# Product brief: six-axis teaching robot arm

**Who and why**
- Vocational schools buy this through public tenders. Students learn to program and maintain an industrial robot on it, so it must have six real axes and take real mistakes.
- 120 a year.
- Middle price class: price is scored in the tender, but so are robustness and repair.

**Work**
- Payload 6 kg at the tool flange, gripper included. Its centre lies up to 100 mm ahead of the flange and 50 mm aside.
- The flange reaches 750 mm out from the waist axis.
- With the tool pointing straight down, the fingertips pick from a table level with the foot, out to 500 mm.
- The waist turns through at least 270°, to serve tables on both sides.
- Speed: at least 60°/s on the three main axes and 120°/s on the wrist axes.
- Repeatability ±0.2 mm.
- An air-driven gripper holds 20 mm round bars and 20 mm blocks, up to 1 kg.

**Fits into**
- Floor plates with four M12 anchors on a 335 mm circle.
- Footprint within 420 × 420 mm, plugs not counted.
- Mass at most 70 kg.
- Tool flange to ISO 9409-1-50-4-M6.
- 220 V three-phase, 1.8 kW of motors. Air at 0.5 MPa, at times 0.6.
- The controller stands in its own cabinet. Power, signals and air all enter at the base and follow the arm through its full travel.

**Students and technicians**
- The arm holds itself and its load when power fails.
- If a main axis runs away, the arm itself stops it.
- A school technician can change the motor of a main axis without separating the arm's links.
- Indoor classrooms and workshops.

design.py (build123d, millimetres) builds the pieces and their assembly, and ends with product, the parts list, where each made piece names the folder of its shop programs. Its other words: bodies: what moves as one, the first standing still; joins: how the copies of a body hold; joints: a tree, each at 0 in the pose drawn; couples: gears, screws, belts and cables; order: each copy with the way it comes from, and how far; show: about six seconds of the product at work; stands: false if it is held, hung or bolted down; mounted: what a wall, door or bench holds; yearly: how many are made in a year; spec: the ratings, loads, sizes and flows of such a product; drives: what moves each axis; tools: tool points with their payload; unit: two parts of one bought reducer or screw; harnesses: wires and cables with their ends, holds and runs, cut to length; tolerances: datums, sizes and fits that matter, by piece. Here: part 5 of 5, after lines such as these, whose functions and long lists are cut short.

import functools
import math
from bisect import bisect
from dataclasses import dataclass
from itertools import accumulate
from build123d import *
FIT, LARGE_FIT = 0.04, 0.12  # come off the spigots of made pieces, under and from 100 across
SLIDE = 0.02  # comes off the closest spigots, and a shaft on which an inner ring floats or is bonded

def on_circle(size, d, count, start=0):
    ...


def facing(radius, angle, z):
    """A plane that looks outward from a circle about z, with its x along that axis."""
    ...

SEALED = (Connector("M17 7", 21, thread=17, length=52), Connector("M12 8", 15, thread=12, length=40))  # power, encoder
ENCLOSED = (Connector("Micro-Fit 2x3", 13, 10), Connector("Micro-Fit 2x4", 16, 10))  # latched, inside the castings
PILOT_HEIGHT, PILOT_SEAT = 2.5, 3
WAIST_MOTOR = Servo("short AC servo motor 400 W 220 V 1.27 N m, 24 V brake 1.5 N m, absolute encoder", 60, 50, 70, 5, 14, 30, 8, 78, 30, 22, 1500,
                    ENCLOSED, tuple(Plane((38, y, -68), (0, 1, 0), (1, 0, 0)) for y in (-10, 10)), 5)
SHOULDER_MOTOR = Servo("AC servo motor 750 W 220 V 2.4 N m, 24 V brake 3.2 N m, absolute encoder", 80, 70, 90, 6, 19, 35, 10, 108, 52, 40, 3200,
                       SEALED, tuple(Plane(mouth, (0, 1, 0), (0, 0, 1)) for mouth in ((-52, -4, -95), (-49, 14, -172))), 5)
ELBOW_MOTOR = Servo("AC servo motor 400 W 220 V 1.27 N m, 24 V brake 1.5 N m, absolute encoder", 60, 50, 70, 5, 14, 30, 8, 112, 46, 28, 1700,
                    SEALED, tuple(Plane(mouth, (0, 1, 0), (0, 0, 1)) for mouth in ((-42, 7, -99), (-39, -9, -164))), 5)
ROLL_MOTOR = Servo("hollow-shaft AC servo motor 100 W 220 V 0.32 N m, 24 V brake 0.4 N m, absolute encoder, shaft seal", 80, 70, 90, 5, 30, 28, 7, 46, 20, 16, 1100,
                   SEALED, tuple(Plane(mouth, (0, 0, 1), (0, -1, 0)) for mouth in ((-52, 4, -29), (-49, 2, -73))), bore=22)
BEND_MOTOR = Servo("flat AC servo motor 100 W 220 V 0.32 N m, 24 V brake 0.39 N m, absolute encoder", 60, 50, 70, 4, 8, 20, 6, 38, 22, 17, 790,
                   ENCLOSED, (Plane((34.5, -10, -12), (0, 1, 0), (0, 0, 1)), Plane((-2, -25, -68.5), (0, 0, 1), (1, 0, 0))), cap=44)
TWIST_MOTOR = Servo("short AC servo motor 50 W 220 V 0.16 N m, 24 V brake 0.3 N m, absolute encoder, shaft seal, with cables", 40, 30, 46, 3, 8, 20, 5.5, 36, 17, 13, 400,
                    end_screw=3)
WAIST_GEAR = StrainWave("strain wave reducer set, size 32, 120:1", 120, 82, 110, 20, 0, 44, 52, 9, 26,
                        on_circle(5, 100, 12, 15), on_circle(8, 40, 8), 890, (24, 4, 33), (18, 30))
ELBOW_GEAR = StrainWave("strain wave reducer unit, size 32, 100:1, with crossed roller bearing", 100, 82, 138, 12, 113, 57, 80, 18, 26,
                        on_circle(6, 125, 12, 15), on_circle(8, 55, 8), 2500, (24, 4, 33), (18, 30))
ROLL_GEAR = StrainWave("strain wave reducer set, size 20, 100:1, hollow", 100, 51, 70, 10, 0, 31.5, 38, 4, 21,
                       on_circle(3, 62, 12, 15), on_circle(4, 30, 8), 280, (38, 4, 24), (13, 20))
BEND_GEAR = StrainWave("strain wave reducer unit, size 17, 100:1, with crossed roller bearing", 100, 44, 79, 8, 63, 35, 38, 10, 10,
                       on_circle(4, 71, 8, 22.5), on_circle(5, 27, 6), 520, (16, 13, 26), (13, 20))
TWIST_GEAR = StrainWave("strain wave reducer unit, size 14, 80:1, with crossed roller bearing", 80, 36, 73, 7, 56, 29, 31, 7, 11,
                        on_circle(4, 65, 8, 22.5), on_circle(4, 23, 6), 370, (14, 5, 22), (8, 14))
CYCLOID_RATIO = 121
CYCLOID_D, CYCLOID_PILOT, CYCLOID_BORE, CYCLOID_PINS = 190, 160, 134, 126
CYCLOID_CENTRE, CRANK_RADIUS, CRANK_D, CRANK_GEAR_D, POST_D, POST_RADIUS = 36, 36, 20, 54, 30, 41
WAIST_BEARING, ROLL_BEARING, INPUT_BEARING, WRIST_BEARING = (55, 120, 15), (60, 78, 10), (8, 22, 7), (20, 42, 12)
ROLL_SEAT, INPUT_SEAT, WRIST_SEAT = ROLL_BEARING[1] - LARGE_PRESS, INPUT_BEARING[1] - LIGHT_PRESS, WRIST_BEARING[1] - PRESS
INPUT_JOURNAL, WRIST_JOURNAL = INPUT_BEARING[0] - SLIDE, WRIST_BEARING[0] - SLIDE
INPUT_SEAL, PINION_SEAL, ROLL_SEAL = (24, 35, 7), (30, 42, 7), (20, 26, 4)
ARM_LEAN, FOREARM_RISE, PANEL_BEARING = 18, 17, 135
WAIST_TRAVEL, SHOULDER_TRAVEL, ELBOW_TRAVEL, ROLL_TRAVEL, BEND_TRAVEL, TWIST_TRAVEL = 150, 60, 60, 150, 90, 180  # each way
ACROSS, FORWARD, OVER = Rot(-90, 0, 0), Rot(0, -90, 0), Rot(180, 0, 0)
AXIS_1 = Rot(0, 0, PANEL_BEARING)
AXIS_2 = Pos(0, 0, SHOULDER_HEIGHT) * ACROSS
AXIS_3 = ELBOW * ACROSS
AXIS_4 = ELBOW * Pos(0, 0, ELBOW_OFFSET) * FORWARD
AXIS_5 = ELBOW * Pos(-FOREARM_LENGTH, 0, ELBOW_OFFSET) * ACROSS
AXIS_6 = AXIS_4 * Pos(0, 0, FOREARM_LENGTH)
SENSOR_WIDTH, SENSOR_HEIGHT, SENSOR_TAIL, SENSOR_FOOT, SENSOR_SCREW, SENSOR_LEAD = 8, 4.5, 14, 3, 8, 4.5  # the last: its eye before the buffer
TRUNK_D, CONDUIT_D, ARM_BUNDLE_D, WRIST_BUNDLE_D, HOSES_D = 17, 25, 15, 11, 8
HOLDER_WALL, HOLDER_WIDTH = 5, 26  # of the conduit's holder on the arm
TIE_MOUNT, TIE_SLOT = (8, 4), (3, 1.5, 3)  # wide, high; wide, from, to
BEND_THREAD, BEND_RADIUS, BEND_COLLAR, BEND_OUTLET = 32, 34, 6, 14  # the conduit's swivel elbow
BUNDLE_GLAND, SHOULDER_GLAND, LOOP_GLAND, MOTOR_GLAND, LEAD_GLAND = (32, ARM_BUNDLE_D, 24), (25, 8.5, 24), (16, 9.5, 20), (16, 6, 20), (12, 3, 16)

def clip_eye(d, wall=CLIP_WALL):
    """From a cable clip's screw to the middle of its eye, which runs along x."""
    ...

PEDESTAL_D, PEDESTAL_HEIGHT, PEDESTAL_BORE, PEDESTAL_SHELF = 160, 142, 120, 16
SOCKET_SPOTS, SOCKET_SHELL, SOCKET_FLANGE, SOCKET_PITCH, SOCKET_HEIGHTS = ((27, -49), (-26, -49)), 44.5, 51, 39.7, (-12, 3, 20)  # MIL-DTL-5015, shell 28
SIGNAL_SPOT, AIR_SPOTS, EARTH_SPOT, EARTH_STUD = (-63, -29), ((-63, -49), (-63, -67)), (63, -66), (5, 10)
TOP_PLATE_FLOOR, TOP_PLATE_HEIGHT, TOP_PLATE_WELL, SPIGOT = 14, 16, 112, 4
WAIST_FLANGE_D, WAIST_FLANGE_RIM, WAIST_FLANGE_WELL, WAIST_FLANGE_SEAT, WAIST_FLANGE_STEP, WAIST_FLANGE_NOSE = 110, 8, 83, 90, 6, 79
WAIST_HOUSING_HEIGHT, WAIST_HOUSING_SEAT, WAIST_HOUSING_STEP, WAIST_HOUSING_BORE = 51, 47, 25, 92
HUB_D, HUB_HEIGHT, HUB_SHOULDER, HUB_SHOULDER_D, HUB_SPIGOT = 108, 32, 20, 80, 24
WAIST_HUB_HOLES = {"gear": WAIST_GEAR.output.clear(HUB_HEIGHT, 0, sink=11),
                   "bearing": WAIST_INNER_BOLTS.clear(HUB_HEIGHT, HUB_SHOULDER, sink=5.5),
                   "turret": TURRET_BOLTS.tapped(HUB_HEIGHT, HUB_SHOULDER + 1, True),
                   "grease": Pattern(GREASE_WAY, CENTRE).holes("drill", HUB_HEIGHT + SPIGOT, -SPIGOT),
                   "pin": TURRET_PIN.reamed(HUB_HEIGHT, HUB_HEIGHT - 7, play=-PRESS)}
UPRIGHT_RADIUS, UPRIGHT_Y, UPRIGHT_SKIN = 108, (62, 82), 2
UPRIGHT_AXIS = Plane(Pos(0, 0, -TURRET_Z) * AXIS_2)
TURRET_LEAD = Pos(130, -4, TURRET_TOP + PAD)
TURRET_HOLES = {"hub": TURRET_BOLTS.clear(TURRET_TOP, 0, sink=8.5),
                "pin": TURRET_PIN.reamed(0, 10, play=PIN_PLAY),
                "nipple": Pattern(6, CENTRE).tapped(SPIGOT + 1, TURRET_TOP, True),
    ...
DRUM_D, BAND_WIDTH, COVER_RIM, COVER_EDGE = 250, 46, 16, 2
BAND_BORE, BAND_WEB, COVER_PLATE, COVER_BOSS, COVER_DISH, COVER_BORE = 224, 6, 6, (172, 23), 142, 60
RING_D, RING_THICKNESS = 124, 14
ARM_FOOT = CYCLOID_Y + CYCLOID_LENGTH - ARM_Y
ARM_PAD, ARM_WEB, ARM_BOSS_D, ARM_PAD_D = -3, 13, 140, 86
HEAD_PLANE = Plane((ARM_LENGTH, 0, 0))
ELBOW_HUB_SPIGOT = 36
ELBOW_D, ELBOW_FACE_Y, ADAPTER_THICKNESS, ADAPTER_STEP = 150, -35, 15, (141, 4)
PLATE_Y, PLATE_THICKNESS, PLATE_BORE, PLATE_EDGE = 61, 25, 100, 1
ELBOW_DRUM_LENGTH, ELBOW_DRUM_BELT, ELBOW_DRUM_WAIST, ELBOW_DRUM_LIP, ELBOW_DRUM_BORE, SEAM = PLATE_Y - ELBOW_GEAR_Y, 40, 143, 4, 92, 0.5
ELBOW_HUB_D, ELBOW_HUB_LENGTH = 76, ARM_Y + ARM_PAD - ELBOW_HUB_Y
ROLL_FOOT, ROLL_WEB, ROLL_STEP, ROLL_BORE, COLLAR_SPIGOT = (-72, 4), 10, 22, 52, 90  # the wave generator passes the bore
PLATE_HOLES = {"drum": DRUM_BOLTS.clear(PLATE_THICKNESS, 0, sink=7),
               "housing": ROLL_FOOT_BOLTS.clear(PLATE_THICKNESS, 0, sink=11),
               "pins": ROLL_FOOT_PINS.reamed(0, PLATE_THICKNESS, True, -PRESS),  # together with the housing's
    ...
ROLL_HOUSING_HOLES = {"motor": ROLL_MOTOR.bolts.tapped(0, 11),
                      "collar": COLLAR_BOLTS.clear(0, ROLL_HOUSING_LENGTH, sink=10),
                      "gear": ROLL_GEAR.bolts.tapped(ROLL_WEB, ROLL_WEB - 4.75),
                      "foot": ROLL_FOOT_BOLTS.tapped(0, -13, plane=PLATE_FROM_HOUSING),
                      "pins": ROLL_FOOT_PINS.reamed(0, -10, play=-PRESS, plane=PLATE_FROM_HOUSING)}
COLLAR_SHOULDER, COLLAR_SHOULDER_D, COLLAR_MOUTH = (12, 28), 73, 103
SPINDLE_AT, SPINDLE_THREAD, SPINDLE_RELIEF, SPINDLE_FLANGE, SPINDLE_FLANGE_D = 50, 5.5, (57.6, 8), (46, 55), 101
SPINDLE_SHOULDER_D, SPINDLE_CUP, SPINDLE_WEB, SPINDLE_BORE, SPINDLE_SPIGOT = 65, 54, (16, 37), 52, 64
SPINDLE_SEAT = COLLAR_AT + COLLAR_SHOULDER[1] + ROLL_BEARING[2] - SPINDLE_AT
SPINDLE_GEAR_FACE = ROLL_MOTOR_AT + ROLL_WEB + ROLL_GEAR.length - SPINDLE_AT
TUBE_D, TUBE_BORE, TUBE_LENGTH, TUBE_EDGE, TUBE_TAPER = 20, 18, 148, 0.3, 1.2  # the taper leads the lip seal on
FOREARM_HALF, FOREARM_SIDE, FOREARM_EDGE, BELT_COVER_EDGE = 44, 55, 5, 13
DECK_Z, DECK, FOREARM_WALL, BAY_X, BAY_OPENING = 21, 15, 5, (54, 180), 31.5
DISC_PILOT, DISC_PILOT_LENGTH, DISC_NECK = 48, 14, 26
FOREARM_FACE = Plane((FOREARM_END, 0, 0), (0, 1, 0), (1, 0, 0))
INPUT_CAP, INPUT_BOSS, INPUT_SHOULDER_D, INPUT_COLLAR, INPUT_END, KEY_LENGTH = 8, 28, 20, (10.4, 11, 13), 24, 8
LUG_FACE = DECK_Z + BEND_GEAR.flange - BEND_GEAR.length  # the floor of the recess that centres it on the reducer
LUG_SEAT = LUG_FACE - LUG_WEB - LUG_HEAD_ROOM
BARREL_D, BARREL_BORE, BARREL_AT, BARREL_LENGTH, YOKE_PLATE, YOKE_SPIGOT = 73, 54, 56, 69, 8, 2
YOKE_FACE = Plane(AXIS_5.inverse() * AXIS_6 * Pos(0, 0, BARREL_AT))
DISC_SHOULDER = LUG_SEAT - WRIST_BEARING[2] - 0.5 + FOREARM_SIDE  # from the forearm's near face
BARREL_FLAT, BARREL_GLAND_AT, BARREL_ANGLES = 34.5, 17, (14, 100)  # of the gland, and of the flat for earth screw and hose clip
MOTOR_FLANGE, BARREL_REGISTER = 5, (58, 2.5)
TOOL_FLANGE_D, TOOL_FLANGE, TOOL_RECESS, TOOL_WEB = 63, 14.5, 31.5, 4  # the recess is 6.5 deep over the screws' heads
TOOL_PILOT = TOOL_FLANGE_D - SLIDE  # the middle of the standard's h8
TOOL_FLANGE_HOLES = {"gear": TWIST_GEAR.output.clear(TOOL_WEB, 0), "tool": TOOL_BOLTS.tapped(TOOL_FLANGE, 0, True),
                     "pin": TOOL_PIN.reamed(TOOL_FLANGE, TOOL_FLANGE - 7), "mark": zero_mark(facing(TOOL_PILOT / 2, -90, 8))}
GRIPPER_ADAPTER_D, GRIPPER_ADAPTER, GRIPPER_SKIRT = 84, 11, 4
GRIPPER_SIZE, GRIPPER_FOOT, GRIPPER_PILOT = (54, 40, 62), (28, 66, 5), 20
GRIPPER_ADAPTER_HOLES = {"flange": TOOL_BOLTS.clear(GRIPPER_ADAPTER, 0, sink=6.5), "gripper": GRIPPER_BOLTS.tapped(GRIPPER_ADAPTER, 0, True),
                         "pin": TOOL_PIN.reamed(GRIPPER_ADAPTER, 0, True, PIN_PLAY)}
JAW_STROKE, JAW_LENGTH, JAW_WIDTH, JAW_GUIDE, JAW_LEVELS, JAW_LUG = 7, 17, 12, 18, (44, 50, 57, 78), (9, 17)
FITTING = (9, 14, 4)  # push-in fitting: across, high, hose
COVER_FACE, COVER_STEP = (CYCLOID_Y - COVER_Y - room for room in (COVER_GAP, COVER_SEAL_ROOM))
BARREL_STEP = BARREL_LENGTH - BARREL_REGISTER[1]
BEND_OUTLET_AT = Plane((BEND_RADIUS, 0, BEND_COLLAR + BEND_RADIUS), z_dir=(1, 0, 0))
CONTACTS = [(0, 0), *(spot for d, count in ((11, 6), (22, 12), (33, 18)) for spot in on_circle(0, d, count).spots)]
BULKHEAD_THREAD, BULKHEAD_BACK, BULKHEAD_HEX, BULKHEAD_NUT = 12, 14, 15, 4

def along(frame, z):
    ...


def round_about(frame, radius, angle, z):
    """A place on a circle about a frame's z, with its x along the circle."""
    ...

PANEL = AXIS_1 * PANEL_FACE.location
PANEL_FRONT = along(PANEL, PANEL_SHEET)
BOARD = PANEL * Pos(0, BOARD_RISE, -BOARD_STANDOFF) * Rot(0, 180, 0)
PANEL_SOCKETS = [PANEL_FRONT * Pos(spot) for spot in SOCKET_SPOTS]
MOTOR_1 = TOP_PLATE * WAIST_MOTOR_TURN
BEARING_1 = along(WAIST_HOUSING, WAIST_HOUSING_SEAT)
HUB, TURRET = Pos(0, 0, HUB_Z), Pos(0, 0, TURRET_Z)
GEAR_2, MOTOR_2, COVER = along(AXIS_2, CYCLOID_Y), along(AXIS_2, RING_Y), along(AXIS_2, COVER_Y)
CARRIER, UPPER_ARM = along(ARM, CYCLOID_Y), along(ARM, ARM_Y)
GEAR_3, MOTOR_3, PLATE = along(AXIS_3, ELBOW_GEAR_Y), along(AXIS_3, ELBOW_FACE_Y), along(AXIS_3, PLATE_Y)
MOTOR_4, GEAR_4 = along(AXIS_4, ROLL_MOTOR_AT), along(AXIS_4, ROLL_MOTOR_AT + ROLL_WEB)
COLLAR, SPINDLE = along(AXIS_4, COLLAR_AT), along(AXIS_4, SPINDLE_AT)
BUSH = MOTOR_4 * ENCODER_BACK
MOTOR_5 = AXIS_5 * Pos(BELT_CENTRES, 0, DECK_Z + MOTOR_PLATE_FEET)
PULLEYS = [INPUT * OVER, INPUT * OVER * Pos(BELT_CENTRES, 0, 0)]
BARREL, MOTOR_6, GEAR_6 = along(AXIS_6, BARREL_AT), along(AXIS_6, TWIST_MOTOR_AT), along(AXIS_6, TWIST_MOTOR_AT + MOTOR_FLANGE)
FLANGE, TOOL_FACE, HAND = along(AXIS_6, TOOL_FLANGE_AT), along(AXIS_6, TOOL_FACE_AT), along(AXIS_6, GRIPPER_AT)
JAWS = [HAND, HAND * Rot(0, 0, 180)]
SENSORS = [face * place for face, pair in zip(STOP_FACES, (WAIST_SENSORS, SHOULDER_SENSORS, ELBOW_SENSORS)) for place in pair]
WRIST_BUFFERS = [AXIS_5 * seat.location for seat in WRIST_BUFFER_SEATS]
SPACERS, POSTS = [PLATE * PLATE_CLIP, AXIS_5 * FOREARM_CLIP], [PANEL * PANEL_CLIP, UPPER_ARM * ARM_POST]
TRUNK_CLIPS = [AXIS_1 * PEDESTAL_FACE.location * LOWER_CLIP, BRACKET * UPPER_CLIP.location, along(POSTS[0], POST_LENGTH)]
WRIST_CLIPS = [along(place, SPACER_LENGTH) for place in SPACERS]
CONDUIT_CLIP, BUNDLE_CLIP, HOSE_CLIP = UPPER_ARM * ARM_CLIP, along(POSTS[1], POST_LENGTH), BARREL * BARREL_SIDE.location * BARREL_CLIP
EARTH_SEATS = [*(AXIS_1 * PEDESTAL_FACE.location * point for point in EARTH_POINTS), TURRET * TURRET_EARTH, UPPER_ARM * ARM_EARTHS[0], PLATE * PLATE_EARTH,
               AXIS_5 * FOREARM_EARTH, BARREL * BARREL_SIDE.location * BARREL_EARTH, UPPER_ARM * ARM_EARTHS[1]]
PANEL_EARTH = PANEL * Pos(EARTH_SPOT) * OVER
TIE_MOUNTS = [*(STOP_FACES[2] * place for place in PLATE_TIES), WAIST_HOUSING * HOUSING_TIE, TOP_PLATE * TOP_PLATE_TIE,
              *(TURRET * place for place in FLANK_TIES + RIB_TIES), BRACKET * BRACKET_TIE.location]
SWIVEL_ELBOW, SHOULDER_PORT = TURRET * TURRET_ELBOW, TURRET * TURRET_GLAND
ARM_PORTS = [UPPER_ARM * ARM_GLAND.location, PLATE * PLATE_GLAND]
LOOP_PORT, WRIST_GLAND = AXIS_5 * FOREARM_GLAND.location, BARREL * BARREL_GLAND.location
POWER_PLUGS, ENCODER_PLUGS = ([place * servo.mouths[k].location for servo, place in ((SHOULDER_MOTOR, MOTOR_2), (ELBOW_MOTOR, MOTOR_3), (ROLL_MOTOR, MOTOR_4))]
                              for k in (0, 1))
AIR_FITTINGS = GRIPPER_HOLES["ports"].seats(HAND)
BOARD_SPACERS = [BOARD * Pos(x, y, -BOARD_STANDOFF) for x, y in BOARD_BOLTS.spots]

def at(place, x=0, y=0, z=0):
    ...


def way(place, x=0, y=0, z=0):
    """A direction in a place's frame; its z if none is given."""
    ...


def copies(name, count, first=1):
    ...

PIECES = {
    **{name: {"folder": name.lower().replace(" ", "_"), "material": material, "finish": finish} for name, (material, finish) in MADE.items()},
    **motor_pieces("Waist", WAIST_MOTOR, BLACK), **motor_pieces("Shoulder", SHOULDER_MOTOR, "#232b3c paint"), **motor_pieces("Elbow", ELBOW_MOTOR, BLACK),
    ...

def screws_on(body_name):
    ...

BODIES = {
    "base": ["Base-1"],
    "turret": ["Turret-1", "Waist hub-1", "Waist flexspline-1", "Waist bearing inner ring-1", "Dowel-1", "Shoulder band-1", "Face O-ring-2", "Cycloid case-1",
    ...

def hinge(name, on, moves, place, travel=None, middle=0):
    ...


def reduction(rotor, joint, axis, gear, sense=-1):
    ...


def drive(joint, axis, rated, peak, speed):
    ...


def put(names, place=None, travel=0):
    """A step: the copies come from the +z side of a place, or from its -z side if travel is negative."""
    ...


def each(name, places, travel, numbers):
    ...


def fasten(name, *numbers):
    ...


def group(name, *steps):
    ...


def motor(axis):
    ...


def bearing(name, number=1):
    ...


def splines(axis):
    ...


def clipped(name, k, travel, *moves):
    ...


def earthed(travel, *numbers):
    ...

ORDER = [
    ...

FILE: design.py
    group("forearm", put("Forearm-1"), put("Spindle-1", AXIS_4, -20), fasten("Spindle screw"), put("@collar", AXIS_4, -70),
          put("Ring nut-1", AXIS_4, -20), put("Roll flexspline-1", AXIS_4, -30), fasten("Roll cup screw"),
          put("Collar O-ring-1", AXIS_4, -30), put("Cable tube-1", AXIS_4, -60), put("Clip spacer-2", SPACERS[1], 70),
          *each("Wrist buffer", WRIST_BUFFERS, 20, (1, 2)), put("@wrist", AXIS_6, 80), put(splines("Bend"), AXIS_5, 40), fasten("Yoke screw"),
          put(bearing("Wrist"), AXIS_5, -50), put("Wrist disc-1", AXIS_5, -50), fasten("Wrist disc screw"), put("Loop gland-1", LOOP_PORT, 20),
          put("@bend input", AXIS_5, 30), fasten("Input cap screw")),
    # The round cup slips into its ring. The wave generator follows on its motor, turned slowly with the brake released.
    put("@forearm", AXIS_4, 130), fasten("Collar screw"), put("Motor O-ring-1", AXIS_4, -100),
    group("roll motor", put(motor("Roll")), put("Roll seal-1", AXIS_4, 20), put("Roll wave generator-1", AXIS_4, 40), fasten("Roll cam screw")),
    put("@roll motor", AXIS_4, -130), fasten("Roll motor screw"), put("Tube bush-1", BUSH, 20), fasten("Bush screw"), put("Clip spacer-1", SPACERS[0], 20),
    # The base loom and the elbow loom are drawn in here, finished and tested; their fittings, clips, lugs and plugs follow.
    put(["Conduit elbow-1", "Shoulder gland-1"], TURRET, 10), *each("Arm gland", ARM_PORTS, 20, (1, 2)),
    *(step for k in (1, 2) for step in clipped(f"Trunk clip-{k}", k, 4, (0, -35, 0), (0, 0, 100))),  # through the panel's window
    *earthed(80, 1, 2, 3), *earthed(25, 4), *clipped("Conduit clip-1", 3, 5, (0, -100, 0)), *earthed(110, 5, 9), *clipped("Bundle clip-1", 8, 40),
    *clipped("Cable clip-1", 4, 20), *earthed(25, 6), *clipped("Cable clip-2", 5, 40), *earthed(80, 7),
    *each("Power plug", POWER_PLUGS, 15, (1, 2, 3)), *each("Encoder plug", ENCODER_PLUGS, 15, (1, 2, 3)),
    put("@bend motor", AXIS_5, 80),
    {"put": ["Belt-1"], "in_place": "wound"},  # endless: it is laid over the flanges with the loose motor pushed toward the wrist
    fasten("Motor plate screw"),
    put("Tool flange-1", AXIS_6, 20), fasten("Tool flange screw"), put("Dowel-4", AXIS_6, 20), put("Gripper adapter-1", AXIS_6, 20), fasten("Gripper adapter screw"),
    put(["Gripper body-1", *copies("Gripper jaw", 2)], AXIS_6, 20), fasten("Gripper screw"), put(copies("Air fitting", 2), AIR_FITTINGS[0], 20),
    put(copies("Finger", 2), AXIS_6, 30), fasten("Upper finger screw"), fasten("Lower finger screw"),
    group("panel", put("Connector panel-1"), put("Earth stud-1", PANEL, 20), put("Earth lock washer-10", PANEL, -20), put("Earth nut-1", PANEL, -20),
          *(put([f"{name} socket-1", f"{name} insert-1"], PANEL, 30) for name in ("Power", "Feedback")),
          fasten("Socket screw"), put(["Signal socket-1", *copies("Air port", 2)], PANEL, 30), put(copies("Bulkhead nut", 3), PANEL, -20),
          put(copies("Board spacer", len(BOARD_SPACERS)), BOARD, 20), put("Interface board-1", BOARD, 20), fasten("Board screw"),
          put("Clip post-1", POSTS[0], 20), *clipped("Trunk clip-3", 7, 20)),
    put("@panel", PANEL, 90), fasten("Panel screw"), put("Belt cover-1", AXIS_5, 50), fasten("Belt cover screw"),
]

# ---------------------------------------------------------------- Sizes held closer than the general tolerance


def banded(d, z, size, place=Location(), **more):
    """A round face about the z axis of a piece, or of a place on it."""
    return {"at": at(place, z=z), "d": d, "size": size, **more}


def pinned(holes):
    return [{"at": list(Vector(mouth) - 3 * Vector(holes.out)), "d": holes.size, "size": "H7", "position": 0.03} for mouth in holes.mouths]


def motor_seated(motor, seal, top):
    return [banded(motor.pilot, PILOT_SEAT / 2, "H7"), banded(seal[1], top - seal[2] / 2, "H8")]


# The registers that centre a wave generator in its ring are turned or bored to H7 and js6.
CLOSE_SIZES = {
    "Base": [banded(PEDESTAL_BORE, PEDESTAL_HEIGHT - 2, "H8")],
    "Top plate": [banded(WAIST_FLANGE_SEAT, WAIST_FLANGE_STEP - 2, "H7"), banded(WAIST_GEAR.flange_d, TOP_PLATE_FLOOR + 0.8, "H7"),
                  banded(PEDESTAL_BORE - LARGE_FIT, -2, "h7")],
    "Waist flange": [*motor_seated(WAIST_MOTOR, INPUT_SEAL, TOP_PLATE_FLOOR), banded(WAIST_FLANGE_SEAT - SLIDE, WAIST_FLANGE_STEP / 2, "js6")],
    "Waist housing": [banded(WAIST_BEARING[1], WAIST_HOUSING_SEAT + 2, "H7"), banded(WAIST_GEAR.flange_d, WAIST_HOUSING_STEP / 2, "H7")],

    "Waist hub": [banded(WAIST_BEARING[0], HUB_SHOULDER / 2, "h6"), banded(WAIST_GEAR.bore - FIT, -2, "js6"), banded(HUB_SPIGOT - FIT, HUB_HEIGHT + 2, "h7"),
                  *pinned(WAIST_HUB_HOLES["pin"])],
    "Turret": [banded(HUB_SPIGOT, 2, "H8"), banded(CYCLOID_PILOT, UPRIGHT_Y[0] + 8, "H8", UPRIGHT_AXIS.location), *pinned(TURRET_HOLES["pin"])],
    "Upper arm": [banded(CYCLOID_CENTRE - FIT, ARM_FOOT - 2, "js8"), banded(ELBOW_HUB_SPIGOT, ARM_PAD + 2, "H7", HEAD_PLANE.location)],
    "Shoulder band": [banded(CYCLOID_PILOT, BAND_WIDTH - 3, "H7")],
    "Shoulder cover": [banded(CYCLOID_PILOT, COVER_FACE + 2, "H7"), banded(COVER_BORE, COVER_PLATE / 2, "H7")],
    "Motor ring": [*motor_seated(SHOULDER_MOTOR, PINION_SEAL, RING_THICKNESS + SPIGOT), banded(COVER_BORE - FIT, RING_THICKNESS + 2, "js6")],
    "Elbow hub": [banded(ELBOW_GEAR.bore - FIT, -2, "h7"), banded(ELBOW_HUB_SPIGOT - FIT, ELBOW_HUB_LENGTH + 2, "h7")],
    "Elbow adapter": [banded(WAIST_FLANGE_SEAT, WAIST_FLANGE_STEP - 2, "H7"), banded(ELBOW_GEAR.register - FIT, ADAPTER_THICKNESS + 0.8, "js6")],
    "Elbow drum": [banded(ELBOW_GEAR.body_d, ELBOW_DRUM_BELT, "H7"), banded(PLATE_BORE - LARGE_FIT, ELBOW_DRUM_LENGTH + 2, "h7")],
    "Elbow plate": [banded(PLATE_BORE, 3, "H7"), *pinned(PLATE_HOLES["pins"])],
    "Roll housing": [banded(COLLAR_SPIGOT, ROLL_STEP + 3, "H7"), banded(ROLL_GEAR.flange_d, ROLL_WEB + 3, "H7"), banded(ROLL_MOTOR.pilot, PILOT_SEAT / 2, "H7"),
                     *pinned(ROLL_HOUSING_HOLES["pins"])],
    "Collar": [banded(COLLAR_SPIGOT - FIT, -2, "h7"), *(banded(ROLL_SEAT, z, "JS6", ra=0.8) for z in (COLLAR_SHOULDER[0] - 5, COLLAR_SHOULDER[1] + 5))],
    "Spindle": [banded(ROLL_BEARING[0], SPINDLE_SEAT - 5, "h6", ra=0.8), banded(ROLL_GEAR.boss_d, SPINDLE_GEAR_FACE - 0.5, "H7"),
                banded(TUBE_D + FIT, SPINDLE_WEB[1] - 5, "H8"), banded(SPINDLE_SPIGOT - FIT, SPINDLE_FLANGE[1] + 2, "h7")],
    "Forearm": [banded(BEND_GEAR.body_d, DECK_Z / 2, "H7"), banded(DISC_PILOT, 8 - FOREARM_SIDE, "H7"),
                banded(SPINDLE_SPIGOT, -2, "H7", FOREARM_FACE.location)],
    "Cable tube": [banded(TUBE_D, -TUBE_LENGTH / 2, "h7", ra=0.4)],
    "Motor plate": [banded(BEND_MOTOR.pilot, 1, "H8")],
    "Input cap": [*(banded(INPUT_SEAT, z, "JS6", ra=0.8) for z in (0, INPUT_COLLAR[1] - 2)), banded(BEND_GEAR.register - FIT, INPUT_CAP + 0.8, "js6")],
    "Input shaft": [banded(INPUT_JOURNAL, z, "js6", ra=0.8) for z in (INPUT_BEARING[2], INPUT_COLLAR[2] + 1)],
    "Wrist yoke": [banded(WRIST_SEAT, LUG_SEAT - 5, "JS6", ra=0.8), banded(BEND_GEAR.boss_d, LUG_FACE + 0.8, "H7"),
                   banded(BARREL_BORE - FIT, 0.8, "js8", YOKE_FACE.location)],
    "Wrist disc": [banded(WRIST_JOURNAL, DISC_SHOULDER + 5, "js6", ra=0.8), banded(DISC_PILOT - FIT, DISC_PILOT_LENGTH / 2, "js6")],
    "Wrist barrel": [banded(BARREL_BORE, 2, "H8"), banded(BARREL_REGISTER[0], BARREL_STEP + 1, "H7")],
    "Motor flange": [banded(TWIST_MOTOR.pilot, 2, "H7"), banded(TWIST_GEAR.register - FIT, MOTOR_FLANGE + 0.8, "js6"), banded(BARREL_REGISTER[0] - FIT, -0.8, "h7")],
    "Tool flange": [banded(TOOL_RECESS, TOOL_WEB + 4, "H7"), banded(TWIST_GEAR.bore - FIT, -0.8, "h7"), banded(TOOL_PILOT, TOOL_FLANGE - 2, "js7"),
                    *pinned(TOOL_FLANGE_HOLES["pin"])],
    "Gripper adapter": [banded(TOOL_FLANGE_D, -2, "H8"), banded(GRIPPER_PILOT, GRIPPER_ADAPTER / 2, "H8"), *pinned(GRIPPER_ADAPTER_HOLES["pin"])],
}


# The controller, with six servo amplifiers and the stop circuit, stands in a cabinet of its own. The stop button or a limit sensor
# makes the amplifiers brake the motors; the contactor then drops, and with it the 24 V that hold the six spring brakes open.
# 220 V three-phase, amplifiers -> power socket -> three phases and earth to each motor: 2.6, 4.2, 2.6, 0.9, 0.9 and 0.6 A, three times that for seconds.
# 24 V, 2.4 A, the amplifiers' brake outputs -> power socket -> a pair to each brake.
# 5 V, 0.6 A, amplifiers -> feedback socket -> a twisted pair to each encoder; its data come back in a screened pair, whose screen has its own pin.
# 3.6 V, 0.2 mA, the cell on the interface board -> J4 -> a twisted pair to each encoder.
# 24 V, 0.1 A, controller -> signal socket -> J1 and fuse -> J2 and J3 -> six limit sensors, whose outputs go back the same way.
# Earth, power socket -> base -> panel, and base -> turret -> upper arm -> elbow plate -> forearm -> wrist barrel -> twist motor.
# Air, 0.5 MPa, the cabinet's valve, which stays put without current -> in the closing hose a piloted check valve and a hand slide valve
# -> two air ports -> two hoses to the gripper.
# Three looms of fine PTFE wires, each finished and tested on the bench, meet at plug pairs in the upper arm and in the forearm.
MOTOR_WIRING = (  # axis, motor, place, AWG of a phase, amps
    ("Waist", WAIST_MOTOR, MOTOR_1, 22, 2.6), ("Shoulder", SHOULDER_MOTOR, MOTOR_2, 20, 4.2), ("Elbow", ELBOW_MOTOR, MOTOR_3, 22, 2.6),
    ("Roll", ROLL_MOTOR, MOTOR_4, 24, 0.9), ("Bend", BEND_MOTOR, MOTOR_5, 24, 0.9), ("Twist", TWIST_MOTOR, MOTOR_6, 24, 0.6))
POWER_WIRE, BRAKE_AWG, BRAKE_AMPS, SUPPLY_WIRE, BACKUP_WIRE = "AWG{} PTFE flex 600 V", 24, 0.4, "AWG26 PTFE flex", "AWG28 PTFE flex"
DATA_CABLE, SENSOR_CABLE, LEAD_D, SENSOR_PLUG = "2x0.08 screened robot cable", "3x0.08 robot cable", LEAD_GLAND[1], "M5 3"  # 3.5 and 3 across
EARTH_WIRE, WRIST_EARTH_WIRE, HOSE = "AWG16 PTFE flex green-yellow", "AWG18 PTFE flex green-yellow", {"kind": "PU hose 4x2.5 black", "d": FITTING[2]}
FLOOR_FRAME = Location()


def circling(frame, *spots):
    return [at(round_about(frame, *spot)) for spot in spots]


def led(frame, *spots):
    return [at(frame, *spot) for spot in spots]


def hold(place, **by):
    """The bundle runs along the place's x."""
    return {**by, "at": at(place), "along": way(place, 1)}


def in_fitting(name, place, z):
    return {"by": name, "at": at(place, z=z), "along": way(place)}


def tied(k):
    return hold(along(TIE_MOUNTS[k - 1], TIE_MOUNT[1] + LEAD_D / 2) * Rot(0, 0, 90), tie=f"Tie mount-{k}")


def beside_plug(k, side):
    """An encoder's wires are tied to the waist of their motor's power plug."""
    return hold(POWER_PLUGS[k - 1] * Pos(12 * side, 0, SEALED[0].length / 2) * FORWARD, tie=f"Power plug-{k}", after=f"Encoder plug-{k}")


def clamped(name, place, d):
    return hold(place * clip_eye(d), by=name)


def lug_end(k, x, y):
    """The lugs are of the size that takes two wires."""
    return {"on": f"Earth screw-{k}", "by": "ring M5", "at": at(EARTH_SEATS[k - 1]), "out": way(EARTH_SEATS[k - 1], x, y), "row": way(EARTH_SEATS[k - 1])}


def socket_end(name, place, back, contacts):
    return {"on": name, "by": "solder", "at": at(place, z=back), "out": way(place, z=-1), "pins": {str(k + 1): at(place, *spot, back) for k, spot in enumerate(contacts)}}


def motor_ends(k):
    axis, servo, place, *_ = MOTOR_WIRING[k - 1]
    ends = {}
    for name, plug, (connector, mouth, carrier) in zip(("motor", "encoder"), ("Power plug", "Encoder plug"), servo.sockets):
        outlet = along(place * mouth.location, connector.length)
        ends[f"{name}{k}"] = {"on": f"{axis} {carrier}-1", "by": connector.name, "at": at(outlet), "out": way(outlet), "row": way(outlet, 1),
                              **({"drawn": f"{plug}-{k - 1}"} if connector.thread else {})}
    return ends


def inline_ends(pairs, body_name, side, other, **housing):
    """One half of each plug pair or hose union; side 1 leaves along the place's z."""
    return {name: {"by": by, "body": body_name, "at": at(place), "out": way(place, z=side), "row": way(place, 1), "mates": f"{other}.{name}",
                   **({} if by == "fitting" else {"keyed": "numbered label", **housing})} for name, (by, place) in pairs.items()}


def sensor_end(k):
    place = SENSORS[k - 1]
    return {"on": f"Limit sensor-{k}", "by": "lead", "at": at(place, SENSOR_TAIL, 0, SENSOR_FOOT / 2 + 0.2), "out": way(place, 1)}


def sensor_plug(k, side, other):
    body_name, place = SENSOR_PAIRS[k]
    return inline_ends({f"plug{k}": (SENSOR_PLUG, place)}, body_name, side, other)


def sensor_cable(k, start, first, end, last=1):
    cores = (("+24V", "brown"), (f"LIMIT{k}", "black"), ("GND", "blue"))
    return {"kind": SENSOR_CABLE, "from": start, "to": end, "cores": [[net, str(first + n), str(last + n), colour, 0.02] for n, (net, colour) in enumerate(cores)]}


def sensor_lead(k, loom, after, holds, *via):
    """A sensor's own lead, up to the sealed and screwed plug pair at which it is changed."""
    return {"name": f"Sensor lead {k}", "after": after, "ends": {"sensor": sensor_end(k), **sensor_plug(k, 1, loom)}, "holds": holds,
            "runs": [["sensor", *via, f"plug{k}"]], "cables": [sensor_cable(k, f"plug{k}", 1, "sensor")]}


def pins(end, count, turn=0):
    """So many pins of an end, after as many turns of them as are taken."""
    return [f"{end}.{turn * count + n + 1}" for n in range(count)]


def panel_pins(k):
    return pins("power", 37)[6 * k - 5 : 6 * k + 1] + pins("feedback", 5, k - 1) + pins("backup", 2, k - 1)


def arm_pins(k):
    axes = "34" if k < 5 else "56"
    return pins(f"motors{axes}", 6, 1 - k % 2) + pins(f"encoders{axes}", 7, 1 - k % 2)


def motor_pins(k):
    return pins(f"motor{k}", 6) + pins(f"encoder{k}", 7)


def drive_wires(k, start, end):
    """The single wires of an axis between two sets of its thirteen pins. The twist motor takes its earth from the chain along the links."""
    *_, awg, amps = MOTOR_WIRING[k - 1]
    phase, brake = POWER_WIRE.format(awg), POWER_WIRE.format(BRAKE_AWG)
    cores = {0: (f"U{k}", phase, "red", amps), 1: (f"V{k}", phase, "white", amps), 2: (f"W{k}", phase, "black", amps),
             **({3: ("PE", phase, "green-yellow", 0)} if k < 6 else {}),
             4: (f"BRAKE{k}+", brake, "orange", BRAKE_AMPS), 5: (f"BRAKE{k}-", brake, "yellow", BRAKE_AMPS),
             6: (f"ENC{k}_5V", SUPPLY_WIRE, "red", 0.1), 7: (f"ENC{k}_0V", SUPPLY_WIRE, "black", 0.1),
             11: ("BAT+", BACKUP_WIRE, "orange", 0.001), 12: ("BAT-", BACKUP_WIRE, "brown", 0.001)}
    return [[net, start[n], end[n], f"{size} {colour}", load] for n, (net, size, colour, load) in cores.items()]


def data_cable(k, start, end):
    cores = {8: ("DATA+", "blue", 0.02), 9: ("DATA-", "violet", 0.02), 10: ("SCREEN", "grey", 0)}
    return {"kind": DATA_CABLE, "from": start[8].split(".")[0], "to": end[8].split(".")[0],
            "cores": [[f"ENC{k}_{net}", start[n].split(".")[1], end[n].split(".")[1], *rest] for n, (net, *rest) in cores.items()]}


def earth_chain(size, *lugs):
    return [["PE", a, b, size] for a, b in zip(lugs, lugs[1:])]


def hoses(start, end):
    return [{**HOSE, "from": f"{start}{k}", "to": f"{end}{k}"} for k in (1, 2)]


def covered(cover, *via):
    return {"via": list(via), "cover": cover}


ARM_PAIRS = {name: (by, UPPER_ARM * Pos(x, 14, z) * ACROSS) for name, by, x, z in (
    ("motors34", "Micro-Fit 2x6", 253, 36), ("motors56", "Micro-Fit 2x6", 253, 50), ("encoders34", "Micro-Fit 2x7", 276, 36), ("encoders56", "Micro-Fit 2x7", 276, 50),
    ("sensors", "Micro-Fit 2x3", 262, 63), ("air1", "fitting", 264, 23), ("air2", "fitting", 276, 23))}
WRIST_PAIRS = {name: (by, AXIS_5 * Pos(x, 0, z) * ACROSS) for name, by, x, z in (
    ("motor6", ENCLOSED[0].name, 70, -41), ("encoder6", ENCLOSED[1].name, 66, -20), ("union1", "fitting", 61, -30), ("union2", "fitting", 70, -31))}
PAST_TIE = Pos(0, -39, TIE_MOUNT[1] + LEAD_D / 2) * ACROSS
SENSOR_PAIRS = {3: ("turret", TIE_MOUNTS[10] * PAST_TIE), 4: ("turret", TIE_MOUNTS[7] * PAST_TIE),
                5: ("elbow", PLATE * Pos(44, -87, 2)), 6: ("elbow", TIE_MOUNTS[2] * Rot(0, 0, 180) * PAST_TIE * OVER)}
BASE_LINES = [(k, panel_pins(k), motor_pins(k) if k < 3 else arm_pins(k)) for k in range(1, 7)]
ELBOW_LINES = [(k, arm_pins(k), motor_pins(k)) for k in range(3, 7)]
WRIST_LINE = (6, motor_pins(6), pins("leads", 13))
THROUGH_ELBOW = ((0, 0, -15), (0, 0, BEND_COLLAR), (10, 0, 30))
TWIST_LEADS = BARREL * facing(TWIST_MOTOR.frame / 2, BARREL_ANGLES[0], BARREL_GLAND_AT).location
BRAID, SLEEVE, JACKET, CONDUIT = "braid", "sleeve", "shrink", "conduit 20"  # outside the castings the wires lie in closed sleeves, or in the two-part conduit
HARNESSES = [
    {"name": "Signal lead", "after": "Interface board-1",
     "ends": {"board": {"board": "Interface board-1", "ref": "J1"},
              "socket": socket_end("Signal socket-1", PANEL_FRONT * Pos(SIGNAL_SPOT), -BULKHEAD_BACK, (*on_circle(0, 5.5, 7).spots, (0, 0)))},
     "runs": [["board", 75, at(AXIS_1, 122, -52, 95), "socket"]],
     "wires": [[net, f"board.{k}", f"socket.{k}", f"AWG26 {colour}", 0.2 if k < 3 else 0.02] for k, (net, colour) in enumerate(
         zip(("+24V_IN", "GND", *(f"LIMIT{n}" for n in range(1, 7))), ("white", "brown", "green", "yellow", "grey", "pink", "blue", "red")), 1)]},
    {"name": "Waist sensors", "after": "Limit sensor-1",
     "ends": {"limits": {"board": "Interface board-1", "ref": "J2"}, **{f"sensor{k}": sensor_end(k) for k in (1, 2)}},
     "holds": {"housing": tied(4), "plate": tied(5)},
     "runs": [["limits", 190, *led(AXIS_1, (122, 0, 108), (122, -35, 108), (102, -42, 108), (90, -18, 122)), "plate", 29, "housing"],
              ["housing", 70, "sensor1"], ["housing", 52, "sensor2"]],
     "cables": [sensor_cable(k, "limits", 3 * k - 2, f"sensor{k}") for k in (1, 2)]},
    sensor_lead(3, "Base loom", "Sensor screw-3",
                {"upper": tied(6), "lower": tied(7), "gland": in_fitting("Lead gland-1", TURRET * TURRET_LEAD, 8), "rib1": tied(10), "rib2": tied(11)},
                48, "upper", 79, "lower", 112, at(FLOOR_FRAME, 122, 35, 290), "gland", 88, *circling(TURRET, (127, 10, -4)), "rib1", 92, "rib2", 15),
    sensor_lead(4, "Base loom", "Sensor screw-4", {"upper": tied(8)}, 48, "upper", 15),
    sensor_lead(5, "Elbow loom", "Tie mount screw-1", {"tie": tied(1)}, 72, at(PLATE, 92, -18, 29), "tie", 66),
    sensor_lead(6, "Elbow loom", "Tie mount screw-2", {"tie": tied(2)}, 74, at(PLATE, -88, -15, 29), "tie", 29.5),
    {"name": "Panel earth", "after": "Earth lock washer-3",
     "ends": {"base": lug_end(3, 1, -3), "stud": {"on": "Earth stud-1", "by": "ring M5", "at": at(PANEL_EARTH), "out": way(PANEL, -1, 4), "row": way(PANEL_EARTH)}},
     "runs": [["base", 184, *led(AXIS_1, (92, 32, 70), (90, 40, 56), (90, 62, 48), (108, 70, 52), (125, 58, 46), (140, 66, 52)), "stud"]],
     "wires": [["PE", "base.1", "stud.1", "AWG18 flex green-yellow"]]},
    {"name": "Wrist loom", "after": "Wrist disc screw-1",  # the twist motor's leads are drawn out of the barrel before the yoke closes it
     "ends": {**inline_ends(WRIST_PAIRS, "forearm", -1, "Elbow loom", fitted_in_place=True), "barrel earth": lug_end(8, 0, 1),
              "leads": {"on": "Twist brake-1", "by": "lead", "at": at(TWIST_LEADS), "out": way(TWIST_LEADS)},
              **{f"gripper{k}": {"on": f"Air fitting-{k}", "by": "fitting", "at": at(place, z=FITTING[1]), "out": way(place)} for k, place in enumerate(AIR_FITTINGS, 1)}},
     "holds": {"forearm": in_fitting("Loop gland-1", LOOP_PORT, 10), "barrel": in_fitting("Wrist gland-1", WRIST_GLAND, 10),
               "fork": hold(along(WRIST_GLAND, 36) * FORWARD), "hoses": clamped("Hose clip-1", HOSE_CLIP, HOSES_D),
               "hand": hold(HAND * Pos(-12, 62, 24) * Rot(0, 0, 90))},
     "runs": [*([name, length, "forearm"] for name, length in zip(WRIST_PAIRS, (55, 46, 58, 57))),
              # to reach round the wrist at full bend
              covered(f"grey {SLEEVE}", "forearm", 330, *led(AXIS_5, (45, -105, -15), (-15, -130, -8), (-62, -118, 5)), "fork"),
              covered(SLEEVE, "fork", 26, "barrel"), ["barrel", 24.5, "leads"], ["fork", 72, "barrel earth"], ["fork", 85, "hoses"],
              covered("bonded", "hoses", 310, *led(BARREL, (-60, 75, 65), (-50, 115, 100), (-20, 105, 145)), "hand"),
              ["hand", 29, "gripper1"], ["hand", 29, "gripper2"]],
     "wires": [*drive_wires(*WRIST_LINE), *earth_chain(WRIST_EARTH_WIRE, "motor6.4", "barrel earth.1"),
               *earth_chain(f"{POWER_WIRE.format(MOTOR_WIRING[5][3])} green-yellow", "barrel earth.1", "leads.4")],
     "cables": [data_cable(*WRIST_LINE), *hoses("union", "gripper")]},
    {"name": "Base loom", "after": "Clip spacer-1",  # drawn in at the panel's window, up through the turret and into the upper arm
     "ends": {"power": socket_end("Power insert-1", PANEL_SOCKETS[0], SOCKET_HEIGHTS[0], CONTACTS),
              "feedback": socket_end("Feedback insert-1", PANEL_SOCKETS[1], SOCKET_HEIGHTS[0], CONTACTS[:30]),
              "limits": {"board": "Interface board-1", "ref": "J3"}, "backup": {"board": "Interface board-1", "ref": "J4"},
              "earth": lug_end(1, 0, -1), "bond": lug_end(2, 0, -1), "turret earth": lug_end(4, 1, 0), "arm earth": lug_end(5, 0, -1),
              **{f"port{k}": {"on": f"Air port-{k}", "by": "fitting", "at": at(PANEL_FRONT, *spot, -BULKHEAD_BACK), "out": way(PANEL, z=-1)}
                 for k, spot in enumerate(AIR_SPOTS, 1)},
              **motor_ends(1), **motor_ends(2), **sensor_plug(3, -1, "Sensor lead 3"), **sensor_plug(4, -1, "Sensor lead 4"),
              **inline_ends(ARM_PAIRS, "upper arm", 1, "Elbow loom")},
     "holds": {**{name: clamped(f"Trunk clip-{k}", TRUNK_CLIPS[k - 1], TRUNK_D) for k, name in enumerate(("floor", "turret", "panel"), 1)},
               "pedestal": hold(round_about(AXIS_1, 104, 12, 36)),
               "shoulder": in_fitting("Shoulder gland-1", SHOULDER_PORT, 12), "flank": tied(9), "bracket": tied(12), "plug": beside_plug(1, 1),
               "outlet": in_fitting("Conduit elbow-1", SWIVEL_ELBOW * BEND_OUTLET_AT.location, BEND_OUTLET / 2),
               "arm": hold(CONDUIT_CLIP * clip_eye(CONDUIT_D, HOLDER_WALL), by="Conduit clip-1"),
               "window": {"at": at(UPPER_ARM, 170, 9, -15), "along": way(UPPER_ARM, 8, -5, 3)},
               "post": clamped("Bundle clip-1", BUNDLE_CLIP, ARM_BUNDLE_D)},
     "runs": [covered(SLEEVE, "power", 100, "panel"), covered(SLEEVE, "feedback", 130, "panel"), ["backup", 105, "panel"], ["limits", 80, "panel"],
              ["port1", 165, at(AXIS_1, 108, -10, 72), "panel"], ["port2", 172, at(AXIS_1, 105, -10, 60), "panel"],
              # The service loop lets the panel lie beside the base
              covered(BRAID, "panel", 310, *circling(AXIS_1, (118, 68, 92), (120, 86, 60), (118, 62, 30)), "pedestal", 45.5, "floor"),
              covered(SLEEVE, "pedestal", 130, *circling(AXIS_1, (92, 12, 56), (88, 42, 62), (70, 50, 70)), "motor1"),
              covered(SLEEVE, "pedestal", 165, *circling(AXIS_1, (96, 10, 66), (90, 45, 72), (72, 64, 74)), "encoder1"),
              ["pedestal", 64, "earth"], ["bond", 80, at(AXIS_1, 97, -6, 50), "floor"],
              # Axis 1: the wires, laid up in a helix under a soft jacket, roll round the pedestal in a U that is 170 high
              covered(JACKET, "floor", 620, *circling(AXIS_1, (116, -50, 28), (121, -92, 32), (122, -124, 56), (122, -135, 112), (122, -124, 170),
                                                      (122, -97, 198), (118, -48, 204)), "turret"),
              covered(BRAID, "turret", 140, at(SHOULDER_PORT, z=-25), "shoulder"), ["shoulder", 72, at(FLOOR_FRAME, -104, 38, 287), "turret earth"],
              covered(SLEEVE, "shoulder", 200, *led(FLOOR_FRAME, (-112, 8, 325), (-85, -15, 378)), "motor2"),
              covered(SLEEVE, "shoulder", 195, *led(FLOOR_FRAME, (-110, 4, 320), (-75, -35, 372)), "plug", 64, "encoder2"),
              ["turret", 84, *circling(AXIS_1, (119, 12, 184), (115, 17, 198), (113, 10, 211)), "bracket", 61, "plug3"], ["shoulder", 85, "flank", 15, "plug4"],
              covered(BRAID, "turret", 222, *circling(FLOOR_FRAME, (116, 172, 188)), *led(SWIVEL_ELBOW, *THROUGH_ELBOW), "outlet"),
              # for the whole of the shoulder's range
              covered(CONDUIT, "outlet", 570, *led(FLOOR_FRAME, (0, -60, 298), (75, -36, 302), (122, 12, 316), (147, 58, 352), (155, 88, 405), (142, 95, 460)), "arm",
                      51, "window"),
              covered(BRAID, "window", 58, "post"), ["post", 105, at(UPPER_ARM, 234, 56, 35), "arm earth"],
              *(covered(SLEEVE, "post", length, at(UPPER_ARM, 232, 42, 14), at(place, -8, 6, 32), name) if by != "fitting" else
                ["post", length, at(UPPER_ARM, 232, 38, 12), at(place, -12, 3, 26), name]
                for (name, (by, place)), length in zip(ARM_PAIRS.items(), (90, 100, 105, 115, 115, 85, 100)))],
     "wires": [*earth_chain(EARTH_WIRE, "power.1", "earth.1"), *earth_chain(EARTH_WIRE, "bond.1", "turret earth.1", "arm earth.1"),
               *(wire for line in BASE_LINES for wire in drive_wires(*line))],
     "cables": [*(data_cable(*line) for line in BASE_LINES), *hoses("port", "air"),
                *(sensor_cable(k, "limits", 3 * k - 8, f"plug{k}") for k in (3, 4)),
                *(sensor_cable(k, "limits", 3 * k - 8, "sensors", 3 * k - 14) for k in (5, 6))]},
    {"name": "Elbow loom", "after": "Clip spacer-1",  # drawn from the elbow plate's near side back into the upper arm, and forward through the tube
     "ends": {**inline_ends(ARM_PAIRS, "upper arm", -1, "Base loom"), **inline_ends(WRIST_PAIRS, "forearm", 1, "Wrist loom"),
              "arm earth": lug_end(9, 1, 0), "plate earth": lug_end(6, 1, 0), "forearm earth": lug_end(7, -1, 0),
              **motor_ends(3), **motor_ends(4), **motor_ends(5), **sensor_plug(5, -1, "Sensor lead 5"), **sensor_plug(6, -1, "Sensor lead 6")},
     "holds": {"gland": in_fitting("Arm gland-1", ARM_PORTS[0], 12), "inlet": in_fitting("Arm gland-2", ARM_PORTS[1], 12),
               "plate": hold(along(ARM_PORTS[1], -PLATE_THICKNESS) * FORWARD), "tie": tied(3), "plug": beside_plug(2, -1),
               "roll": clamped("Cable clip-1", WRIST_CLIPS[0], WRIST_BUNDLE_D), "bay": clamped("Cable clip-2", WRIST_CLIPS[1], WRIST_BUNDLE_D),
               "fork": hold(AXIS_5 * Pos(106, 31, -39))},
     "runs": [*([name, length, "gland"] for name, length in zip(ARM_PAIRS, (70, 75, 70, 75, 80, 80, 80))), ["arm earth", 85, "gland"],
              # Axis 3: less than half of a wide turn round the arm's head, which the elbow winds and unwinds
              covered(SLEEVE, "gland", 464, *led(UPPER_ARM, (260, -75, 30), (264, -107, 35), (277, -138, 50), (297, -159, 70), (355, -159, 112), (406, -111, 124),
                                                 (431, -50, 95), (436, -26, 66), (436, -11, 34), (436, -6, 2)), "inlet", 37, "plate"),
              covered(SLEEVE, "plate", 210, *led(AXIS_3, (-20, -82, 20), (-32, -76, -22), (-42, -40, -48), (-42, -2, -58)), "motor3"),
              covered(SLEEVE, "plate", 215, *led(AXIS_3, (-18, -86, 20), (-27, -78, -30), (-40, -30, -68)), "plug", 52, "encoder3"),
              covered(SLEEVE, "plate", 170, *led(AXIS_3, (16, -94, 20), (26, -96, -45), (16, -94, -66)), "motor4"),
              covered(SLEEVE, "plate", 180, *led(AXIS_3, (14, -84, 20), (16, -80, -40), (32, -86, -60)), "encoder4"),
              ["plate", 70, at(PLATE, 25, -98, -18), "plate earth"], ["plate", 75, at(PLATE, 25, -82, -22), "plug5"],
              ["plate", 120, *led(PLATE, (18, -82, -14), (38, -76, -4), (38, -68, 27)), "tie", 15, "plug6"],
              covered(SLEEVE, "plate", 90, "roll"),
              # Axis 4: the wires lie greased in their sleeve, which fills 38% of the tube. If the 265 mm along the axis take all of its 150 degrees,
              # that is 566 degrees a metre; the data pairs bear 573, the single wires 1700 and more.
              covered(SLEEVE, "roll", 415, *led(AXIS_3, (105, -85, 18), (116, -118, 8)), *led(AXIS_4, (0, 0, -75), (0, 0, 0), (0, 0, 87), (0, 0, 135)), "bay"),
              covered(BRAID, "bay", 84, at(AXIS_5, 138, 22, -22), "fork"), ["bay", 65, at(AXIS_5, 142, -14, -22), "forearm earth"],
              ["bay", 77, *led(AXIS_5, (146, 12, 12), (146, 6, 36), (141, -6, 42)), "motor5"], ["bay", 110, at(AXIS_5, 139, -12, -22), "encoder5"],
              *(["fork", length, name] for name, length in zip(WRIST_PAIRS, (49, 60, 63, 54)))],
     "wires": [*earth_chain(EARTH_WIRE, "arm earth.1", "plate earth.1", "forearm earth.1"), *earth_chain(WRIST_EARTH_WIRE, "forearm earth.1", "motor6.4"),
               *(wire for line in ELBOW_LINES for wire in drive_wires(*line))],
     "cables": [*(data_cable(*line) for line in ELBOW_LINES), *hoses("air", "union"),
                *(sensor_cable(k, "sensors", 3 * k - 14, f"plug{k}") for k in (5, 6))]},
]

product = {
    "name": "Six-axis industrial robot arm for teaching, 6 kg, with pneumatic gripper",
    "yearly": 120,
    "pieces": PIECES,
    "bodies": {name: members + screws_on(name) for name, members in BODIES.items()},
    "joins": [
        ["Input seal-1", "Waist flange-1", "press"], ["Input seal-2", "Waist flange-2", "press"], ["Pinion seal-1", "Motor ring-1", "press"],
        ["Roll seal-1", "Roll motor rotor-1", "press"], ["Cable tube-1", "Spindle-1", "glue"], ["Earth stud-1", "Connector panel-1", "press"],
        ["Dowel-1", "Waist hub-1", "press"], ["Dowel-2", "Roll housing-1", "press"], ["Dowel-3", "Roll housing-1", "press"],
        ["Dowel-2", "Elbow plate-1", "press"], ["Dowel-3", "Elbow plate-1", "press"],
        *([f"Roll bearing outer ring-{k}", "Collar-1", "press"] for k in (1, 2)),
        *([f"Input bearing outer ring-{k}", "Input cap-1", "press"] for k in (1, 2)),
        *([f"Input bearing inner ring-{k}", "Input shaft-1", "glue"] for k in (1, 2)),  # retaining compound
        ["Wrist bearing outer ring-1", "Wrist yoke-1", "press"],
        *([f"Wrist buffer-{k}", "Forearm-1", "glue"] for k in (1, 2)),
        *([f"Buffer-{k}", name, "glue"] for k, name in enumerate(("Stop block-1", "Stop block-1", "Turret-1", "Turret-1", "Stop block-2", "Stop block-3"), 1)),
    ],

    "joints": [
        hinge("waist", "base", "turret", BEARING_1, WAIST_TRAVEL),
        hinge("shoulder", "turret", "upper arm", AXIS_2, SHOULDER_TRAVEL, -ARM_LEAN),
        hinge("elbow", "upper arm", "elbow", AXIS_3, ELBOW_TRAVEL, ARM_LEAN - FOREARM_RISE),
        hinge("forearm roll", "elbow", "forearm", COLLAR, ROLL_TRAVEL),  # like axis 6, it is limited by its absolute encoder alone
        hinge("wrist bend", "forearm", "wrist", AXIS_5, BEND_TRAVEL),
        hinge("tool twist", "wrist", "tool", FLANGE, TWIST_TRAVEL),
        {"name": "grip", "type": "slide", "on": "tool", "moves": "upper jaw", "at": at(HAND, z=JAW_LEVELS[1]), "axis": way(JAWS[0], -1), "range": [0, JAW_STROKE]},
        {"name": "lower grip", "type": "slide", "on": "tool", "moves": "lower jaw", "at": at(HAND, z=JAW_LEVELS[1]), "axis": way(JAWS[1], -1), "range": [0, JAW_STROKE]},
        hinge("waist rotor", "base", "waist rotor", MOTOR_1),
        hinge("shoulder rotor", "turret", "shoulder rotor", MOTOR_2),
        hinge("elbow rotor", "elbow", "elbow rotor", MOTOR_3),
        hinge("roll rotor", "elbow", "roll rotor", MOTOR_4),
        hinge("bend input", "forearm", "bend input", PULLEYS[0]),
        hinge("bend rotor", "forearm", "bend rotor", MOTOR_5),
        hinge("twist rotor", "wrist", "twist rotor", MOTOR_6),
    ],
    "couples": [
        reduction("waist rotor", "waist", "Waist", WAIST_GEAR),
        {"follows": "shoulder rotor", "drive": "shoulder", "ratio": CYCLOID_RATIO, "between": ["Cycloid pinion-1", "Cycloid crankshaft-1"], "unit": True},
        reduction("elbow rotor", "elbow", "Elbow", ELBOW_GEAR, 1),  # its cup stands still, and the motor turns with the link
        reduction("roll rotor", "forearm roll", "Roll", ROLL_GEAR),
        reduction("bend input", "wrist bend", "Bend", BEND_GEAR),
        {"follows": "bend rotor", "drive": "bend input", "between": ["Pulley-2", "Pulley-1"], "belt": "Belt-1"},
        reduction("twist rotor", "tool twist", "Twist", TWIST_GEAR),
        {"follows": "lower grip", "drive": "grip", "ratio": 1, "between": ["Gripper jaw-2", "Gripper jaw-1"], "unit": True},
    ],
    # Torques: motor x ratio x 0.75 (the cycloidal reducer 0.8, with the belt 0.7), or the reducer's own rating where that is less.
    # Without power the six brakes hold 180, 387, 150, 40, 39 and 24 N m at the axes.
    "drives": [
        drive("waist", "Waist", 114, 340, 90), drive("shoulder", "Shoulder", 230, 690, 70), drive("elbow", "Elbow", 95, 285, 90),
        drive("forearm roll", "Roll", 24, 70, 150), drive("wrist bend", "Bend", 22, 54, 150), drive("tool twist", "Twist", 7.8, 23, 200),
        # The force is that of both jaws, at 0.5 and 0.6 MPa; by friction they hold work of 1.4 kg three times over. Each jaw has half
        {"joint": "grip", "by": ["Gripper body-1", "Gripper jaw-1"], "rated": 200, "peak": 240, "speed": 50},
    ],
    "tools": [{"on": "Tool flange-1", "at": at(TOOL_FACE), "payload_kg": 6}],  # the arm's rating, for any tool with its work
    "order": ORDER,
    "tolerances": {name: {"general": "ISO 2768-mK", "features": features} for name, features in CLOSE_SIZES.items()},
    "harnesses": HARNESSES,
    "show": [
        {"move": {"waist": 70, "shoulder": -60, "elbow": -20, "wrist bend": -27}, "seconds": 1.4},
        {"move": {"grip": JAW_STROKE}, "seconds": 0.3},
        {"move": {"waist": 10, "shoulder": -15, "elbow": 10, "forearm roll": 90, "wrist bend": 50, "tool twist": 120}, "seconds": 1.4},
        {"move": {"waist": -80, "shoulder": -55, "elbow": -30, "forearm roll": 0, "wrist bend": -22, "tool twist": -90}, "seconds": 1.6},
        {"move": {"grip": 0}, "seconds": 0.3},
        {"move": {"waist": 0, "shoulder": 0, "elbow": 0, "wrist bend": 0, "tool twist": 0}, "seconds": 1.4},
    ],
    "stands": False,
    "mounted": ["Base-1"],
    "spec": {"grams": 55500, "volts": 220, "watts": 1800, "mates": [["Tool flange-1", "PCD 50"], ["Base-1", "PCD 335"]],
             "loads": [{"on": "Tool flange-1", "newtons": 60, "way": [0, 0, -1], "at": at(TOOL_FACE)},
                       {"in": "Gripper body-1", "bar": 6}, {"in": "Shoulder cover-1", "bar": 0.3}]},  # payload, highest air pressure, warm grease
}
